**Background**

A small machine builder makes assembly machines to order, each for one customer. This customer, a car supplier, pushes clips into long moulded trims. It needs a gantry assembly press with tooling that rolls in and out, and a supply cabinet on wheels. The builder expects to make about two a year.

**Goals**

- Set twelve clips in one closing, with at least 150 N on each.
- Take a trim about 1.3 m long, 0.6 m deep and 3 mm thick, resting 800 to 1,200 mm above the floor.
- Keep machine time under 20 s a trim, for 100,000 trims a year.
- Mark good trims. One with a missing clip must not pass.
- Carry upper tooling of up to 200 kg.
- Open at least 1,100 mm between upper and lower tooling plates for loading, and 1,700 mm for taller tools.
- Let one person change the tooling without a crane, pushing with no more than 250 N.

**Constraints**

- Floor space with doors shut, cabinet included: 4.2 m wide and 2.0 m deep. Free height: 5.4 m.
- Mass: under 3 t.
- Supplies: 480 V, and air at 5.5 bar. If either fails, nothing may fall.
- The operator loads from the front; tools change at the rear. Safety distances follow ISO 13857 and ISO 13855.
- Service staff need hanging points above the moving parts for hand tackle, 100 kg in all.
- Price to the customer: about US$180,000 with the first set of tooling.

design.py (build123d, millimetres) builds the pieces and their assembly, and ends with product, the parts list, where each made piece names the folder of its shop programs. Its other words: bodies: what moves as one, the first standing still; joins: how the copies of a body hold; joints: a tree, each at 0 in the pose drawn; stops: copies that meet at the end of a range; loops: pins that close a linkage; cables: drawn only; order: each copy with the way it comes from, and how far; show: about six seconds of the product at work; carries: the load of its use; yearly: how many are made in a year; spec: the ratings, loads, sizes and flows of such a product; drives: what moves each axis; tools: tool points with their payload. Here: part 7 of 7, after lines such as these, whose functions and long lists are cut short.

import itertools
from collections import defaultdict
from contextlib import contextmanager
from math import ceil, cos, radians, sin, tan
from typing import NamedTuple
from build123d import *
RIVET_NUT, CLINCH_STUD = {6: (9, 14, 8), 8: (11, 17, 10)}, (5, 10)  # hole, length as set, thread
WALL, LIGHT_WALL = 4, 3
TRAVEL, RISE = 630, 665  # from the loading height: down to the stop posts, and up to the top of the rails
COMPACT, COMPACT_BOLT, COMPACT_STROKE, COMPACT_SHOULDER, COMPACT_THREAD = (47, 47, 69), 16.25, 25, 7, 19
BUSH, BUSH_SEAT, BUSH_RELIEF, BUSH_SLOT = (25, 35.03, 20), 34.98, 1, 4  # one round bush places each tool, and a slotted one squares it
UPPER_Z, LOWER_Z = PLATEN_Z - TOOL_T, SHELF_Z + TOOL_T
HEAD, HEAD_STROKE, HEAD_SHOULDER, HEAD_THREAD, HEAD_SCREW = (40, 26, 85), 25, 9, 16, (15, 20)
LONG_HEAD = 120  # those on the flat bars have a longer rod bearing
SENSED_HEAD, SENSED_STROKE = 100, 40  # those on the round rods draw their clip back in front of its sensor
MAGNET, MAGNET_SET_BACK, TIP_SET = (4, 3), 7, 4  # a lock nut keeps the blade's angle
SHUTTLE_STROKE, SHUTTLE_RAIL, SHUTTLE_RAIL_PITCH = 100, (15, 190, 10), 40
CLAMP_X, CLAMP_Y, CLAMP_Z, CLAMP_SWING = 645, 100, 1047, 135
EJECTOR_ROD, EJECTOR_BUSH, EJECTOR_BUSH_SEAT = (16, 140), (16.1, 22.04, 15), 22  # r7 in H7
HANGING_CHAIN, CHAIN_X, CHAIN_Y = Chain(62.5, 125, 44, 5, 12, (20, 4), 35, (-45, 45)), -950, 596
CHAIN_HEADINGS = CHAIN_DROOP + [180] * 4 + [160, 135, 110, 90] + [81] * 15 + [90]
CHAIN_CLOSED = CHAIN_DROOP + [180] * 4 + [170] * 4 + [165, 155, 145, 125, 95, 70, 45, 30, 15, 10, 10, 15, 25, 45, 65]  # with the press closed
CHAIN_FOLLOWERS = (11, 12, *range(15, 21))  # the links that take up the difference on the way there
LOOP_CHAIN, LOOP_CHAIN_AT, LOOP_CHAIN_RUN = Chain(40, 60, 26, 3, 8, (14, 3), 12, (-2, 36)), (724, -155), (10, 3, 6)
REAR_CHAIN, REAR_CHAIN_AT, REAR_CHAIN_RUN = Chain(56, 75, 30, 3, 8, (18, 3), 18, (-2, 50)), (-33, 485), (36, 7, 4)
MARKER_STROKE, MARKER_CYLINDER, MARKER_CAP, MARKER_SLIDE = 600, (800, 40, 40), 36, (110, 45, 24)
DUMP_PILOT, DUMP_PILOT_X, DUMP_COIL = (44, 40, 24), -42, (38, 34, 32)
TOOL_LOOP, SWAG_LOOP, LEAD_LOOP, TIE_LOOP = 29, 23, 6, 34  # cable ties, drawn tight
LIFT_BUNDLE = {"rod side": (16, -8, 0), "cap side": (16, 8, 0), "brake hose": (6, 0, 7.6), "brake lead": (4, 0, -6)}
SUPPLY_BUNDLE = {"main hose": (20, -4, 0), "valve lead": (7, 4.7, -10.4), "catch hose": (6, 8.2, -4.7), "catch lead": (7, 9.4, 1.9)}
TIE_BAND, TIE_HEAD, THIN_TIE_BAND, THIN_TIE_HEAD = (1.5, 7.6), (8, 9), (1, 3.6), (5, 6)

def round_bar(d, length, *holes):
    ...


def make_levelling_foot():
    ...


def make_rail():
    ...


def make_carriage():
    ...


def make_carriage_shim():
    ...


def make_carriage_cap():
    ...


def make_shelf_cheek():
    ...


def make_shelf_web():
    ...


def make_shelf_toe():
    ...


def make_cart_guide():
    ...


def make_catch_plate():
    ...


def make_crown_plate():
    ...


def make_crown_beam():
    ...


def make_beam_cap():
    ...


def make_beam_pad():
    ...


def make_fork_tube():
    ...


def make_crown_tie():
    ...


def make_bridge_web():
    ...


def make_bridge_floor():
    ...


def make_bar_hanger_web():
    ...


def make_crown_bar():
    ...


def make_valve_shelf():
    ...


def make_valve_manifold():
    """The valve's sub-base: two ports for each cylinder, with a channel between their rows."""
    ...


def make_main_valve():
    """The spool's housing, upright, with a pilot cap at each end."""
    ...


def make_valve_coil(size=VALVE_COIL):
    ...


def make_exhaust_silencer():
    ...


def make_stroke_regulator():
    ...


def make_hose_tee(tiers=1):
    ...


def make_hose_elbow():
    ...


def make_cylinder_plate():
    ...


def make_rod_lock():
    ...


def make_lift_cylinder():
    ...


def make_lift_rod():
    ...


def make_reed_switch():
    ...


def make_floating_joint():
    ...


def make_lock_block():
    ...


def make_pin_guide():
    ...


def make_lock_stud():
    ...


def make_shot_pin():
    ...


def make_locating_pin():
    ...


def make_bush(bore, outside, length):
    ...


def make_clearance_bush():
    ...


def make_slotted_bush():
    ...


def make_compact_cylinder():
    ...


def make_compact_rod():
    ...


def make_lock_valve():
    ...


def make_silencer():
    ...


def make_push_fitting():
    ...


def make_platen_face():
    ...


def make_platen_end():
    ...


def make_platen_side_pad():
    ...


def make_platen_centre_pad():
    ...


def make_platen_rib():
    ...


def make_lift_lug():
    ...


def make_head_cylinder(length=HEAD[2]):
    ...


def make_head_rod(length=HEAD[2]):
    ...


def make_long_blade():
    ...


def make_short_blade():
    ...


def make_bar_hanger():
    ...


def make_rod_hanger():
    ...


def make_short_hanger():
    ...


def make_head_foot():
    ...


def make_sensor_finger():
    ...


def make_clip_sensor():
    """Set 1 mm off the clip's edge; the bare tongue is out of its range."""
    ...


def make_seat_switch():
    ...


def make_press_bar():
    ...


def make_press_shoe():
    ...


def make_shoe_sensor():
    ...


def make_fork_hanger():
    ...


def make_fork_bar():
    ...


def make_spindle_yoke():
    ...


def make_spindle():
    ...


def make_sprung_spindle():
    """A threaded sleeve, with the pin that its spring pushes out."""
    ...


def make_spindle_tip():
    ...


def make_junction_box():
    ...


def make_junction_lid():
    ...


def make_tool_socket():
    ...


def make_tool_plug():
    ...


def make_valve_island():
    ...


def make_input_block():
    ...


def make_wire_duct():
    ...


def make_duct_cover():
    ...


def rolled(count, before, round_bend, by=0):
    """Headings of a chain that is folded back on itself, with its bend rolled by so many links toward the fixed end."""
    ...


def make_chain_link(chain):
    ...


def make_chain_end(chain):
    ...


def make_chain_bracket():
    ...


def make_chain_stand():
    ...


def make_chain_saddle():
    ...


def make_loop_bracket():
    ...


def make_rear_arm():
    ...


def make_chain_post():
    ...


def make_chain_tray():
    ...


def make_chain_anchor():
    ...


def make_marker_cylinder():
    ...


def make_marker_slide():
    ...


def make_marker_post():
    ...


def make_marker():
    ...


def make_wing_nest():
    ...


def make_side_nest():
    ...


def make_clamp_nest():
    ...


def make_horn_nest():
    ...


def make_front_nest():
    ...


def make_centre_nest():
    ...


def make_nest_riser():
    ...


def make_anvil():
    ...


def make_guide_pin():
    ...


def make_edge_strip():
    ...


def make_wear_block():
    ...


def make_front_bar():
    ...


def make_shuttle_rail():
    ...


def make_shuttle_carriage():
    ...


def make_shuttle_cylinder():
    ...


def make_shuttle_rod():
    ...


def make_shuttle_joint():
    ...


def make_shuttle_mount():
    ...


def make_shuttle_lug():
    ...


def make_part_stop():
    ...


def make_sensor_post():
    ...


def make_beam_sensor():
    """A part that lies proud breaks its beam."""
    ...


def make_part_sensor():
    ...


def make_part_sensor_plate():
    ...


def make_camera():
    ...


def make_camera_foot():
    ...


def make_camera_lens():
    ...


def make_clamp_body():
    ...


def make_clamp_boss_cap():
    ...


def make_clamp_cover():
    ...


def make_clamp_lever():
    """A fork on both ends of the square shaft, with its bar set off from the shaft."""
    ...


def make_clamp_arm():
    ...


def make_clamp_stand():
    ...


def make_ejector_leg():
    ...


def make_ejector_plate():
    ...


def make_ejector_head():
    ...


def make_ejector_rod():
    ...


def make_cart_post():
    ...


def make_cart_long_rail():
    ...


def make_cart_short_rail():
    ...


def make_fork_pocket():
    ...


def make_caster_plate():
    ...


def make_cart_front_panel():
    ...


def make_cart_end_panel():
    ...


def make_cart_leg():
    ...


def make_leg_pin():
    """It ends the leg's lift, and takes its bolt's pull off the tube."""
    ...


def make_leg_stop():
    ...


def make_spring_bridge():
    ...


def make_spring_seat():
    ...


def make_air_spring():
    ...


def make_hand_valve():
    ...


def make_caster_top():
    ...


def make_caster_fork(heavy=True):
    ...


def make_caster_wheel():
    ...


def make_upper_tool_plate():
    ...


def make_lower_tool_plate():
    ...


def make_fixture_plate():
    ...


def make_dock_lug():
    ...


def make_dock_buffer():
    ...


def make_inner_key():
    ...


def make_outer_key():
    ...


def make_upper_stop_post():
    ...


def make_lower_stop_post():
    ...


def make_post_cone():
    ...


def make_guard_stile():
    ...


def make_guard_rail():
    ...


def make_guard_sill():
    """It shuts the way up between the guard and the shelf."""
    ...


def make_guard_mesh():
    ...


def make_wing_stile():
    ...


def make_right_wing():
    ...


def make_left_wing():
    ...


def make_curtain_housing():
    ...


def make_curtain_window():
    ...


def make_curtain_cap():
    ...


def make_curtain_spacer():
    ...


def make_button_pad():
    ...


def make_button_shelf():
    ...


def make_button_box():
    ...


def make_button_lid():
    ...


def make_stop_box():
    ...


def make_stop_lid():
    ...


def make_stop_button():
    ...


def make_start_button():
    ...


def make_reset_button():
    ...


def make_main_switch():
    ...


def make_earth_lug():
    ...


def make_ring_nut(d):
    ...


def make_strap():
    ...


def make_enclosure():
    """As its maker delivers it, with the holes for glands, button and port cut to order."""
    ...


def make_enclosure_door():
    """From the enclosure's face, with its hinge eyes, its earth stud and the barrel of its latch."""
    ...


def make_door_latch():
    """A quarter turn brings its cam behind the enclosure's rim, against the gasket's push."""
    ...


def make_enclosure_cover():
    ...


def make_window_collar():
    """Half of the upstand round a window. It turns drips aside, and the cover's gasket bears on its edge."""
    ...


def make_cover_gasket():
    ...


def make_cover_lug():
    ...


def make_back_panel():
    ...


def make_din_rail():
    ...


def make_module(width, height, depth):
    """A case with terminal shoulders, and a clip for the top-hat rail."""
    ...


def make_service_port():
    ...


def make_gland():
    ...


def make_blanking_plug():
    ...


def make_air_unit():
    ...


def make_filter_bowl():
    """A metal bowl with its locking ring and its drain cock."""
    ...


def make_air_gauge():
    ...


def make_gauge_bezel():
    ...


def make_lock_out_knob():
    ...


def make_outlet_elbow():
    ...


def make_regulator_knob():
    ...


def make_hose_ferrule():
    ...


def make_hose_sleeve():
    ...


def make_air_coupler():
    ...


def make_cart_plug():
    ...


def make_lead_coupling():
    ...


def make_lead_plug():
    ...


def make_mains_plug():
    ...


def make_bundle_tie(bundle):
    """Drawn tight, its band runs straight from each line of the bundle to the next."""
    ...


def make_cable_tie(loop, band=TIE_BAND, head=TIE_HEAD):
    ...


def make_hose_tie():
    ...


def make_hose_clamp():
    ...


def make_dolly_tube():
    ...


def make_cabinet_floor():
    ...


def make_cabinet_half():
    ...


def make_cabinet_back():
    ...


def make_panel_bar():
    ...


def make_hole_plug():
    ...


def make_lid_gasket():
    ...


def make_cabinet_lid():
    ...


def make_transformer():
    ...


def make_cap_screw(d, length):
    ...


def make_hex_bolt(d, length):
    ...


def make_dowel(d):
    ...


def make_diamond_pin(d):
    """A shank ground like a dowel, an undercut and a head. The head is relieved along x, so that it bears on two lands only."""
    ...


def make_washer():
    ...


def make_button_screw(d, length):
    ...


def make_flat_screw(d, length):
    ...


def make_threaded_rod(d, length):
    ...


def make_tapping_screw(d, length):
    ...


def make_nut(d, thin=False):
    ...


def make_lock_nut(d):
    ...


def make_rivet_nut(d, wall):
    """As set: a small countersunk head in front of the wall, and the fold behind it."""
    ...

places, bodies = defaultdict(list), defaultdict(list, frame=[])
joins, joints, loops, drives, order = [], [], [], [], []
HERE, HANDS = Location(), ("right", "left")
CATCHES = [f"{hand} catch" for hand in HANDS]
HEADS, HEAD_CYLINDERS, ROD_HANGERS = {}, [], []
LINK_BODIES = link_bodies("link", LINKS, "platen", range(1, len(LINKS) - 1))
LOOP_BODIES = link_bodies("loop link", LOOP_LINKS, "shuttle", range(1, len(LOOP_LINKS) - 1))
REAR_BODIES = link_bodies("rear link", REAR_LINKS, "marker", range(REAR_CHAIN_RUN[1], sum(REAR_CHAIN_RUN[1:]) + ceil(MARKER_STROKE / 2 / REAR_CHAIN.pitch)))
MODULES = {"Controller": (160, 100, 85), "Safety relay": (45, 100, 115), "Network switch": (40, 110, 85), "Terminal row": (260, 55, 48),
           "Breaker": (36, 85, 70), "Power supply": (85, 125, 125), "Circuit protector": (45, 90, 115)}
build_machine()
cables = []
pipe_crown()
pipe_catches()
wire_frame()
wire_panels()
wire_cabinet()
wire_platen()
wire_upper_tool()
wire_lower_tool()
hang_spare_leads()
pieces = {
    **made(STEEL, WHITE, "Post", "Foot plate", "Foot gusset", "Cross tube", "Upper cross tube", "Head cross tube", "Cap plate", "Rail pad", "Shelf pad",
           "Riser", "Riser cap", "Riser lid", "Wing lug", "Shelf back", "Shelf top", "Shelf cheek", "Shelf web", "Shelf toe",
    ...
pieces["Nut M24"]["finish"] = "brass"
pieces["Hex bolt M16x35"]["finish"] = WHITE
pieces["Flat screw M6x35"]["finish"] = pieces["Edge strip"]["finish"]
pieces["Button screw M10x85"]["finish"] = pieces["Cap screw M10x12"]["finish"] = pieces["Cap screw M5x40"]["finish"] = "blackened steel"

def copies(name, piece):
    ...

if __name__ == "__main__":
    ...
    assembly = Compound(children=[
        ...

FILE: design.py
        *copies("Shelf cheek", make_shelf_cheek()),  # Shelf cheek
        *copies("Shelf web", make_shelf_web()),  # Shelf web
        *copies("Shelf toe", make_shelf_toe()),  # Shelf toe
        *copies("Crown plate", make_crown_plate()),  # Crown plate
        *copies("Crown beam", make_crown_beam()),  # Crown beam
        *copies("Beam cap", make_beam_cap()),  # Beam cap
        *copies("Beam pad", make_beam_pad()),  # Beam pad
        *copies("Fork tube", make_fork_tube()),  # Fork tube
        *copies("Crown tie", make_crown_tie()),  # Crown tie
        *copies("Bridge web", make_bridge_web()),  # Bridge web
        *copies("Bridge floor", make_bridge_floor()),  # Bridge floor
        *copies("Bar hanger web", make_bar_hanger_web()),  # Bar hanger web
        *copies("Crown bar", make_crown_bar()),  # Crown bar
        *copies("Valve shelf", make_valve_shelf()),  # Valve shelf
        *copies("Cylinder plate", make_cylinder_plate()),  # Cylinder plate
        *copies("Cart post", make_cart_post()),  # Cart post
        *copies("Cart long rail", make_cart_long_rail()),  # Cart long rail
        *copies("Cart short rail", make_cart_short_rail()),  # Cart short rail
        *copies("Fork pocket", make_fork_pocket()),  # Fork pocket
        *copies("Caster plate", make_caster_plate()),  # Caster plate
        *copies("Spring bridge", make_spring_bridge()),  # Spring bridge
        *copies("Guard stile", make_guard_stile()),  # Guard stile
        *copies("Guard rail", make_guard_rail()),  # Guard rail
        *copies("Wing stile", make_wing_stile()),  # Wing stile
        *copies("Right wing", make_right_wing()),  # Right wing
        *copies("Left wing", make_left_wing()),  # Left wing
        *copies("Button pad", make_button_pad()),  # Button pad
        *copies("Button shelf", make_button_shelf()),  # Button shelf
        *copies("Strap", make_strap()),  # Strap
        *copies("Cover lug", make_cover_lug()),  # Cover lug
        *copies("Dolly tube", make_dolly_tube()),  # Dolly tube
        *copies("Cabinet floor", make_cabinet_floor()),  # Cabinet floor
        *copies("Cart front panel", make_cart_front_panel()),  # Cart front panel
        *copies("Cart end panel", make_cart_end_panel()),  # Cart end panel
        *copies("Enclosure cover", make_enclosure_cover()),  # Enclosure cover
        *copies("Cabinet half", make_cabinet_half()),  # Cabinet half
        *copies("Cabinet lid", make_cabinet_lid()),  # Cabinet lid
        *copies("Platen face", make_platen_face()),  # Platen face
        *copies("Platen end", make_platen_end()),  # Platen end
        *copies("Platen side pad", make_platen_side_pad()),  # Platen side pad
        *copies("Platen centre pad", make_platen_centre_pad()),  # Platen centre pad
        *copies("Platen rib", make_platen_rib()),  # Platen rib
        *copies("Lift lug", make_lift_lug()),  # Lift lug
        *copies("Upper tool plate", make_upper_tool_plate()),  # Upper tool plate
        *copies("Lower tool plate", make_lower_tool_plate()),  # Lower tool plate
        *copies("Fixture plate", make_fixture_plate()),  # Fixture plate
        *copies("Inner key", make_inner_key()),  # Inner key
        *copies("Outer key", make_outer_key()),  # Outer key
        *copies("Bar hanger", make_bar_hanger()),  # Bar hanger
        *copies("Press bar", make_press_bar()),  # Press bar
        *copies("Fork hanger", make_fork_hanger()),  # Fork hanger
        *copies("Head foot", make_head_foot()),  # Head foot
        *copies("Sensor finger", make_sensor_finger()),  # Sensor finger
        *copies("Chain bracket", make_chain_bracket()),  # Chain bracket
        *copies("Chain post", make_chain_post()),  # Chain post
        *copies("Nest riser", make_nest_riser()),  # Nest riser
        *copies("Part stop", make_part_stop()),  # Part stop
        *copies("Sensor post", make_sensor_post()),  # Sensor post
        *copies("Clamp stand", make_clamp_stand()),  # Clamp stand
        *copies("Clamp arm", make_clamp_arm()),  # Clamp arm
        *copies("Ejector leg", make_ejector_leg()),  # Ejector leg
        *copies("Ejector plate", make_ejector_plate()),  # Ejector plate
        *copies("Cart leg", make_cart_leg()),  # Cart leg
        *copies("Spring seat", make_spring_seat()),  # Spring seat
        *copies("Curtain spacer", make_curtain_spacer()),  # Curtain spacer
        *copies("Edge strip", make_edge_strip()),  # Edge strip
        *copies("Ejector head", make_ejector_head()),  # Ejector head
        *copies("Cart guide", make_cart_guide()),  # Cart guide
        *copies("Wing nest", make_wing_nest()),  # Wing nest
        *copies("Side nest", make_side_nest()),  # Side nest
        *copies("Horn nest", make_horn_nest()),  # Horn nest
        *copies("Front nest", make_front_nest()),  # Front nest
        *copies("Centre nest", make_centre_nest()),  # Centre nest
        *copies("Anvil", make_anvil()),  # Anvil
        *copies("Guide pin", make_guide_pin()),  # Guide pin
        *copies("Lock block", make_lock_block()),  # Lock block
        *copies("Pin guide", make_pin_guide()),  # Pin guide
        *copies("Leg pin", make_leg_pin()),  # Leg pin
        *copies("Upper stop post", make_upper_stop_post()),  # Upper stop post
        *copies("Lower stop post", make_lower_stop_post()),  # Lower stop post
        *copies("Lock stud", make_lock_stud()),  # Lock stud
        *copies("Shot pin", make_shot_pin()),  # Shot pin
        *copies("Locating pin", make_locating_pin()),  # Locating pin
        *copies("Post cone", make_post_cone()),  # Post cone
        *copies("Rod hanger", make_rod_hanger()),  # Rod hanger
        *copies("Short hanger", make_short_hanger()),  # Short hanger
        *copies("Fork bar", make_fork_bar()),  # Fork bar
        *copies("Ejector rod", make_ejector_rod()),  # Ejector rod
        *copies("Carriage shim", make_carriage_shim()),  # Carriage shim
        *copies("Wear block", make_wear_block()),  # Wear block
        *copies("Leg stop", make_leg_stop()),  # Leg stop
        *copies("Back panel", make_back_panel()),  # Back panel
        *copies("Catch plate", make_catch_plate()),  # Catch plate
        *copies("Guard sill", make_guard_sill()),  # Guard sill
        *copies("Panel bar", make_panel_bar()),  # Panel bar
        *copies("Window collar", make_window_collar()),  # Window collar
        *copies("Cabinet back", make_cabinet_back()),  # Cabinet back
        *copies("Dock lug", make_dock_lug()),  # Dock lug
        *copies("Press shoe", make_press_shoe()),  # Press shoe
        *copies("Long blade", make_long_blade()),  # Long blade
        *copies("Short blade", make_short_blade()),  # Short blade
        *copies("Spindle yoke", make_spindle_yoke()),  # Spindle yoke
        *copies("Clamp nest", make_clamp_nest()),  # Clamp nest
        *copies("Front bar", make_front_bar()),  # Front bar
        *copies("Shuttle mount", make_shuttle_mount()),  # Shuttle mount
        *copies("Shuttle lug", make_shuttle_lug()),  # Shuttle lug
        *copies("Loop bracket", make_loop_bracket()),  # Loop bracket
        *copies("Rear arm", make_rear_arm()),  # Rear arm
        *copies("Chain tray", make_chain_tray()),  # Chain tray
        *copies("Chain anchor", make_chain_anchor()),  # Chain anchor
        *copies("Chain stand", make_chain_stand()),  # Chain stand
        *copies("Chain saddle", make_chain_saddle()),  # Chain saddle
        *copies("Marker post", make_marker_post()),  # Marker post
        *copies("Levelling foot", make_levelling_foot()),  # Levelling foot
        *copies("Rail", make_rail()),  # Rail
        *copies("Carriage", make_carriage()),  # Carriage
        *copies("Carriage cap", make_carriage_cap()),  # Carriage cap
        *copies("Lift cylinder", make_lift_cylinder()),  # Lift cylinder
        *copies("Lift rod", make_lift_rod()),  # Lift rod
        *copies("Rod lock", make_rod_lock()),  # Rod lock
        *copies("Floating joint", make_floating_joint()),  # Floating joint
        *copies("Rod nut", make_nut(20, thin=True)),  # Rod nut
        *copies("Reed switch", make_reed_switch()),  # Reed switch
        *copies("Main valve", make_main_valve()),  # Main valve
        *copies("Valve manifold", make_valve_manifold()),  # Valve manifold
        *copies("Valve coil", make_valve_coil()),  # Valve coil
        *copies("Valve elbow", make_hose_elbow()),  # Valve elbow
        *copies("Exhaust silencer", make_exhaust_silencer()),  # Exhaust silencer
        *copies("Stroke regulator", make_stroke_regulator()),  # Stroke regulator
        *copies("Hose tee", make_hose_tee()),  # Hose tee
        *copies("Supply branch", make_hose_tee(tiers=2)),  # Supply branch
        *copies("Hose elbow", make_hose_elbow()),  # Hose elbow
        *copies("Compact cylinder", make_compact_cylinder()),  # Compact cylinder
        *copies("Compact rod", make_compact_rod()),  # Compact rod
        *copies("Locator bush", make_bush(*BUSH)),  # Locator bush
        *copies("Clearance bush", make_clearance_bush()),  # Clearance bush
        *copies("Slotted bush", make_slotted_bush()),  # Slotted bush
        *copies("Ejector bush", make_bush(*EJECTOR_BUSH)),  # Ejector bush
        *copies("Lock valve", make_lock_valve()),  # Lock valve
        *copies("Bistable valve", make_lock_valve()),  # Bistable valve
        *copies("Silencer", make_silencer()),  # Silencer
        *copies("Push fitting", make_push_fitting()),  # Push fitting
        *copies("Hand valve", make_hand_valve()),  # Hand valve
        *copies("Cart regulator", make_hand_valve()),  # Cart regulator
        *copies("Dock buffer", make_dock_buffer()),  # Dock buffer
        *copies("Seat switch", make_seat_switch()),  # Seat switch
        *copies("Head cylinder", make_head_cylinder()),  # Head cylinder
        *copies("Head rod", make_head_rod()),  # Head rod
        *copies("Long head cylinder", make_head_cylinder(LONG_HEAD)),  # Long head cylinder
        *copies("Long head rod", make_head_rod(LONG_HEAD)),  # Long head rod
        *copies("Sensed head cylinder", make_head_cylinder(SENSED_HEAD)),  # Sensed head cylinder
        *copies("Sensed head rod", make_head_rod(SENSED_HEAD)),  # Sensed head rod
        *copies("Shoe sensor", make_shoe_sensor()),  # Shoe sensor
        *copies("Long spindle", make_sprung_spindle()),  # Long spindle
        *copies("Long spindle tip", make_spindle_tip()),  # Long spindle tip
        *copies("Magnet", round_bar(*MAGNET)),  # Magnet
        *copies("Clip sensor", make_clip_sensor()),  # Clip sensor
        *copies("Spindle", make_spindle()),  # Spindle
        *copies("Spindle tip", make_spindle_tip()),  # Spindle tip
        *copies("Junction box", make_junction_box()),  # Junction box
        *copies("Junction lid", make_junction_lid()),  # Junction lid
        *copies("Tool socket", make_tool_socket()),  # Tool socket
        *copies("Tool plug", make_tool_plug()),  # Tool plug
        *copies("Valve island", make_valve_island()),  # Valve island
        *copies("Input block", make_input_block()),  # Input block
        *copies("Wire duct", make_wire_duct()),  # Wire duct
        *copies("Duct cover", make_duct_cover()),  # Duct cover
        *copies("Chain link", make_chain_link(HANGING_CHAIN)),  # Chain link
        *copies("Chain end", make_chain_end(HANGING_CHAIN)),  # Chain end
        *copies("Rear chain link", make_chain_link(REAR_CHAIN)),  # Rear chain link
        *copies("Rear chain end", make_chain_end(REAR_CHAIN)),  # Rear chain end
        *copies("Loop chain link", make_chain_link(LOOP_CHAIN)),  # Loop chain link
        *copies("Loop chain end", make_chain_end(LOOP_CHAIN)),  # Loop chain end
        *copies("Shuttle rod nut", make_nut(10, thin=True)),  # Shuttle rod nut
        *copies("Shuttle rail", make_shuttle_rail()),  # Shuttle rail
        *copies("Shuttle carriage", make_shuttle_carriage()),  # Shuttle carriage
        *copies("Shuttle cylinder", make_shuttle_cylinder()),  # Shuttle cylinder
        *copies("Shuttle rod", make_shuttle_rod()),  # Shuttle rod
        *copies("Shuttle floating joint", make_shuttle_joint()),  # Shuttle floating joint
        *copies("Marker cylinder", make_marker_cylinder()),  # Marker cylinder
        *copies("Marker slide", make_marker_slide()),  # Marker slide
        *copies("Marker", make_marker()),  # Marker
        *copies("Part sensor plate", make_part_sensor_plate()),  # Part sensor plate
        *copies("Camera foot", make_camera_foot()),  # Camera foot
        *copies("Clamp boss cap", make_clamp_boss_cap()),  # Clamp boss cap
        *copies("Beam sensor", make_beam_sensor()),  # Beam sensor
        *copies("Part sensor", make_part_sensor()),  # Part sensor
        *copies("Camera", make_camera()),  # Camera
        *copies("Camera lens", make_camera_lens()),  # Camera lens
        *copies("Clamp body", make_clamp_body()),  # Clamp body
        *copies("Clamp cover", make_clamp_cover()),  # Clamp cover
        *copies("Clamp lever", make_clamp_lever()),  # Clamp lever
        *copies("Air spring", make_air_spring()),  # Air spring
        *copies("Urethane caster top", make_caster_top()),  # Urethane caster top
        *copies("Urethane caster", make_caster_fork()),  # Urethane caster
        *copies("Urethane wheel", make_caster_wheel()),  # Urethane wheel
        *copies("Phenolic caster top", make_caster_top()),  # Phenolic caster top
        *copies("Phenolic caster", make_caster_fork()),  # Phenolic caster
        *copies("Phenolic wheel", make_caster_wheel()),  # Phenolic wheel
        *copies("Cabinet caster top", make_caster_top()),  # Cabinet caster top
        *copies("Cabinet caster", make_caster_fork(heavy=False)),  # Cabinet caster
        *copies("Cabinet wheel", make_caster_wheel()),  # Cabinet wheel
        *copies("Guard mesh", make_guard_mesh()),  # Guard mesh
        *copies("Curtain housing", make_curtain_housing()),  # Curtain housing
        *copies("Curtain window", make_curtain_window()),  # Curtain window
        *copies("Curtain cap", make_curtain_cap()),  # Curtain cap
        *copies("Button box", make_button_box()),  # Button box
        *copies("Button lid", make_button_lid()),  # Button lid
        *copies("Stop box", make_stop_box()),  # Stop box
        *copies("Stop lid", make_stop_lid()),  # Stop lid
        *copies("Stop button", make_stop_button()),  # Stop button
        *copies("Start button", make_start_button()),  # Start button
        *copies("Reset button", make_reset_button()),  # Reset button
        *copies("Main switch", make_main_switch()),  # Main switch
        *copies("Isolator", make_main_switch()),  # Isolator
        *copies("Cover gasket", make_cover_gasket()),  # Cover gasket
        *copies("Enclosure", make_enclosure()),  # Enclosure
        *copies("Enclosure door", make_enclosure_door()),  # Enclosure door
        *copies("Door latch", make_door_latch()),  # Door latch
        *copies("Door gasket", make_cover_gasket()),  # Door gasket
        *copies("Lid gasket", make_lid_gasket()),  # Lid gasket
        *copies("Hole plug", make_hole_plug()),  # Hole plug
        *copies("Button nut", make_ring_nut(22)),  # Button nut
        *copies("Earth lug", make_earth_lug()),  # Earth lug
        *copies("Gland", make_gland()),  # Gland
        *copies("Blanking plug", make_blanking_plug()),  # Blanking plug
        *copies("Gland nut", make_ring_nut(20)),  # Gland nut
        *copies("Service port", make_service_port()),  # Service port
        *copies("DIN rail", make_din_rail()),  # DIN rail
        *copies("Controller", make_module(*MODULES["Controller"])),  # Controller
        *copies("Safety relay", make_module(*MODULES["Safety relay"])),  # Safety relay
        *copies("Network switch", make_module(*MODULES["Network switch"])),  # Network switch
        *copies("Terminal row", make_module(*MODULES["Terminal row"])),  # Terminal row
        *copies("Breaker", make_module(*MODULES["Breaker"])),  # Breaker
        *copies("Power supply", make_module(*MODULES["Power supply"])),  # Power supply
        *copies("Circuit protector", make_module(*MODULES["Circuit protector"])),  # Circuit protector
        *copies("Transformer", make_transformer()),  # Transformer
        *copies("Air unit", make_air_unit()),  # Air unit
        *copies("Lock-out knob", make_lock_out_knob()),  # Lock-out knob
        *copies("Regulator knob", make_regulator_knob()),  # Regulator knob
        *copies("Filter bowl", make_filter_bowl()),  # Filter bowl
        *copies("Dump coil", make_valve_coil(DUMP_COIL)),  # Dump coil
        *copies("Air gauge", make_air_gauge()),  # Air gauge
        *copies("Gauge bezel", make_gauge_bezel()),  # Gauge bezel
        *copies("Outlet elbow", make_outlet_elbow()),  # Outlet elbow
        *copies("Hose ferrule", make_hose_ferrule()),  # Hose ferrule
        *copies("Hose sleeve", make_hose_sleeve()),  # Hose sleeve
        *copies("Air coupler", make_air_coupler()),  # Air coupler
        *copies("Cart plug", make_cart_plug()),  # Cart plug
        *copies("Lead coupling", make_lead_coupling()),  # Lead coupling
        *copies("Lead tie", make_cable_tie(LEAD_LOOP)),  # Lead tie
        *copies("Lead plug", make_lead_plug()),  # Lead plug
        *copies("Mains plug", make_mains_plug()),  # Mains plug
        *copies("Hose tie", make_hose_tie()),  # Hose tie
        *copies("Hose clamp", make_hose_clamp()),  # Hose clamp
        *copies("Cable tie", make_bundle_tie(LIFT_BUNDLE)),  # Cable tie
        *copies("Supply tie", make_bundle_tie(SUPPLY_BUNDLE)),  # Supply tie
        *copies("Tool tie", make_cable_tie(TOOL_LOOP, THIN_TIE_BAND, THIN_TIE_HEAD)),  # Tool tie
        *copies("Swag tie", make_cable_tie(SWAG_LOOP)),  # Swag tie
        *copies("Rivet nut M6", make_rivet_nut(6, LIGHT_WALL)),  # Rivet nut M6
        *copies("Rivet nut M8", make_rivet_nut(8, WALL)),  # Rivet nut M8
        *copies("Button screw M5x8", make_button_screw(5, 8)),  # Button screw M5x8
        *copies("Cap screw M8x45", make_cap_screw(8, 45)),  # Cap screw M8x45
        *copies("Nut M24", make_nut(24)),  # Nut M24
        *copies("Cap screw M8x30", make_cap_screw(8, 30)),  # Cap screw M8x30
        *copies("Cap screw M4x25", make_cap_screw(4, 25)),  # Cap screw M4x25
        *copies("Cap screw M8x100", make_cap_screw(8, 100)),  # Cap screw M8x100
        *copies("Cap screw M5x80", make_cap_screw(5, 80)),  # Cap screw M5x80
        *copies("Cap screw M5x30", make_cap_screw(5, 30)),  # Cap screw M5x30
        *copies("Hex bolt M16x35", make_hex_bolt(16, 35)),  # Hex bolt M16x35
        *copies("Washer M10", make_washer()),  # Washer M10
        *copies("Cap screw M10x65", make_cap_screw(10, 65)),  # Cap screw M10x65
        *copies("Cap screw M10x50", make_cap_screw(10, 50)),  # Cap screw M10x50
        *copies("Cap screw M10x20", make_cap_screw(10, 20)),  # Cap screw M10x20
        *copies("Cap screw M10x12", make_cap_screw(10, 12)),  # Cap screw M10x12
        *copies("Cap screw M5x60", make_cap_screw(5, 60)),  # Cap screw M5x60
        *copies("Button screw M8x10", make_button_screw(8, 10)),  # Button screw M8x10
        *copies("Thin nut M6", make_nut(6, thin=True)),  # Thin nut M6
        *copies("Thin nut M10", make_nut(10, thin=True)),  # Thin nut M10
        *copies("Dowel 3x12", make_dowel(3)),  # Dowel 3x12
        *copies("Dowel 6x20", make_dowel(6)),  # Dowel 6x20
        *copies("Dowel 12x40", make_dowel(12)),  # Dowel 12x40
        *copies("Diamond pin 3x12", make_diamond_pin(3)),  # Diamond pin 3x12
        *copies("Diamond pin 6x20", make_diamond_pin(6)),  # Diamond pin 6x20
        *copies("Diamond pin 12x40", make_diamond_pin(12)),  # Diamond pin 12x40
        *copies("Cap screw M8x85", make_cap_screw(8, 85)),  # Cap screw M8x85
        *copies("Cap screw M5x35", make_cap_screw(5, 35)),  # Cap screw M5x35
        *copies("Button screw M6x16", make_button_screw(6, 16)),  # Button screw M6x16
        *copies("Cap screw M8x20", make_cap_screw(8, 20)),  # Cap screw M8x20
        *copies("Cap screw M12x45", make_cap_screw(12, 45)),  # Cap screw M12x45
        *copies("Cap screw M10x140", make_cap_screw(10, 140)),  # Cap screw M10x140
        *copies("Cap screw M12x40", make_cap_screw(12, 40)),  # Cap screw M12x40
        *copies("Cap screw M8x35", make_cap_screw(8, 35)),  # Cap screw M8x35
        *copies("Cap screw M10x30", make_cap_screw(10, 30)),  # Cap screw M10x30
        *copies("Cap screw M5x40", make_cap_screw(5, 40)),  # Cap screw M5x40
        *copies("Cap screw M5x20", make_cap_screw(5, 20)),  # Cap screw M5x20
        *copies("Nut M6", make_nut(6)),  # Nut M6
        *copies("Cap screw M6x30", make_cap_screw(6, 30)),  # Cap screw M6x30
        *copies("Cap screw M6x25", make_cap_screw(6, 25)),  # Cap screw M6x25
        *copies("Cap screw M8x25", make_cap_screw(8, 25)),  # Cap screw M8x25
        *copies("Cap screw M12x35", make_cap_screw(12, 35)),  # Cap screw M12x35
        *copies("Button screw M10x85", make_button_screw(10, 85)),  # Button screw M10x85
        *copies("Lock nut M10", make_lock_nut(10)),  # Lock nut M10
        *copies("Flat screw M6x40", make_flat_screw(6, 40)),  # Flat screw M6x40
        *copies("Threaded rod M8x30", make_threaded_rod(8, 30)),  # Threaded rod M8x30
        *copies("Cap screw M6x35", make_cap_screw(6, 35)),  # Cap screw M6x35

        *copies("Flat screw M8x40", make_flat_screw(8, 40)),  # Flat screw M8x40
        *copies("Cap screw M6x20", make_cap_screw(6, 20)),  # Cap screw M6x20
        *copies("Flat screw M6x30", make_flat_screw(6, 30)),  # Flat screw M6x30
        *copies("Flat screw M6x35", make_flat_screw(6, 35)),  # Flat screw M6x35
        *copies("Flat screw M12x45", make_flat_screw(12, 45)),  # Flat screw M12x45
        *copies("Cap screw M3x12", make_cap_screw(3, 12)),  # Cap screw M3x12
        *copies("Cap screw M5x25", make_cap_screw(5, 25)),  # Cap screw M5x25
        *copies("Button screw M6x30", make_button_screw(6, 30)),  # Button screw M6x30
        *copies("Lock nut M5", make_lock_nut(5)),  # Lock nut M5
        *copies("Button screw M6x20", make_button_screw(6, 20)),  # Button screw M6x20
        *copies("Button screw M8x20", make_button_screw(8, 20)),  # Button screw M8x20
        *copies("Flat screw M8x30", make_flat_screw(8, 30)),  # Flat screw M8x30
        *copies("Flat screw M8x20", make_flat_screw(8, 20)),  # Flat screw M8x20
        *copies("Clinch stud M5x10", round_bar(*CLINCH_STUD)),  # Clinch stud M5x10
        *copies("Nut M5", make_nut(5)),  # Nut M5
        *copies("Button screw M4x12", make_button_screw(4, 12)),  # Button screw M4x12
        *copies("Lock nut M4", make_lock_nut(4)),  # Lock nut M4
        *copies("Button screw M5x10", make_button_screw(5, 10)),  # Button screw M5x10
        *copies("Button screw M8x16", make_button_screw(8, 16)),  # Button screw M8x16
        *copies("Cap screw M8x12", make_cap_screw(8, 12)),  # Cap screw M8x12
        *copies("Lock nut M6", make_lock_nut(6)),  # Lock nut M6
        *copies("Button screw M6x50", make_button_screw(6, 50)),  # Button screw M6x50
        *copies("Button screw M6x12", make_button_screw(6, 12)),  # Button screw M6x12
        *copies("Lock nut M8", make_lock_nut(8)),  # Lock nut M8
        *copies("Tapping screw 4.2x9.5", make_tapping_screw(4.2, 9.5)),  # Tapping screw 4.2x9.5
    ])


def bends(carriers, drawn, headings):
    """How far each link turns on the one before it, from the chain as drawn to these headings."""
    turns = [b - a for a, b in zip(drawn, headings)]
    return {body: b - a for body, (a, b) in zip(carriers[1:], itertools.pairwise(turns)) if body not in (carriers[0], carriers[-1])}


def press_stroke(closed):
    """The hanging chain lays itself on the lower plate and curls under the upper one."""
    links = {link: turn for link, turn in bends(LINK_BODIES, CHAIN_HEADINGS, CHAIN_CLOSED).items() if LINK_BODIES.index(link) + 1 not in CHAIN_FOLLOWERS}
    pose = {"platen": TRAVEL, "cart": 0, **links}
    return {"move": {joint: value * closed for joint, value in pose.items()}, "seconds": 3.4}


def traverse(carriers, chain, run, stations, speed):
    """A slide from station to station. Its chain rolls at half its speed; the links within the bend follow."""
    for start, end in itertools.pairwise(stations):
        before, after = (bends(carriers, [0] * run[0], rolled(*run, at / 2 / chain.pitch)) for at in (start, end))
        turns = bends(carriers, rolled(*run), rolled(*run, end / 2 / chain.pitch))
        links = {link: turn for link, turn in turns.items() if not before[link] == after[link] > 0}
        yield {"move": {carriers[-1]: abs(end), **links}, "seconds": round(abs(end - start) / speed, 2), "steady": True}


CLAMPS = [f"{hand} clamp" for hand in HANDS]
SHUTTLE_STATIONS, MARKER_STATIONS = [0, 2 * LOOP_CHAIN.pitch, SHUTTLE_STROKE], range(0, -MARKER_STROKE, -2 * REAR_CHAIN.pitch)
product = {
    "name": "Gantry assembly press with roll-in tool pack",
    "yearly": 2,
    "pieces": pieces,
    "bodies": bodies,
    "joins": joins,
    "joints": joints,
    "loops": loops,
    "stops": [{"joint": "platen", "at": TRAVEL, "between": ["Upper stop post-1", "Lower stop post-1"]},
              {"joint": "cart", "at": 0, "between": ["Dock buffer-1", "Shelf cheek-2"]},
              {"joint": "shuttle", "at": 0, "between": ["Edge strip-1", "Wear block-1"]}],
    "drives": drives,
    "tools": [{"on": "Upper tool plate-1", "at": [0, 0, UPPER_Z], "payload_kg": 200}],
    "cables": cables,
    "order": order,
    "carries": [{"on": [f"Lower stop post-{k}" for k in (1, 2, 3, 4)], "newtons": 13400}],  # both cylinders with their regulator wide open, the platen and the heaviest tool
    "show": [
        {"move": {**dict.fromkeys(CLAMPS, CLAMP_SWING), **dict.fromkeys(CATCHES, COMPACT_STROKE)}, "seconds": 0.8},
        press_stroke(closed=True),
        {"move": {**HEADS, "fork": HEAD_STROKE}, "seconds": 0.4},
        {"move": dict.fromkeys([*HEADS, "fork"], 0), "seconds": 0.4},
        press_stroke(closed=False),
        *traverse(LOOP_BODIES, LOOP_CHAIN, LOOP_CHAIN_RUN, SHUTTLE_STATIONS, 140),
        *traverse(REAR_BODIES, REAR_CHAIN, REAR_CHAIN_RUN, [*MARKER_STATIONS, *MARKER_STATIONS[-2::-1]], 480),
        *traverse(LOOP_BODIES, LOOP_CHAIN, LOOP_CHAIN_RUN, SHUTTLE_STATIONS[::-1], 140),
        {"move": {"platen": -RISE, "cart": 0, **dict.fromkeys(CLAMPS, 0)}, "seconds": 3.4},
        {"move": {"ejector": COMPACT_STROKE}, "seconds": 0.3},
        {"move": {"ejector": 0}, "seconds": 0.3},
        press_stroke(closed=False),
        {"move": dict.fromkeys(CATCHES, 0), "seconds": 0.3},
    ],
    "spec": {"grams": 2100000, "volts": 480, "watts": 250},
}
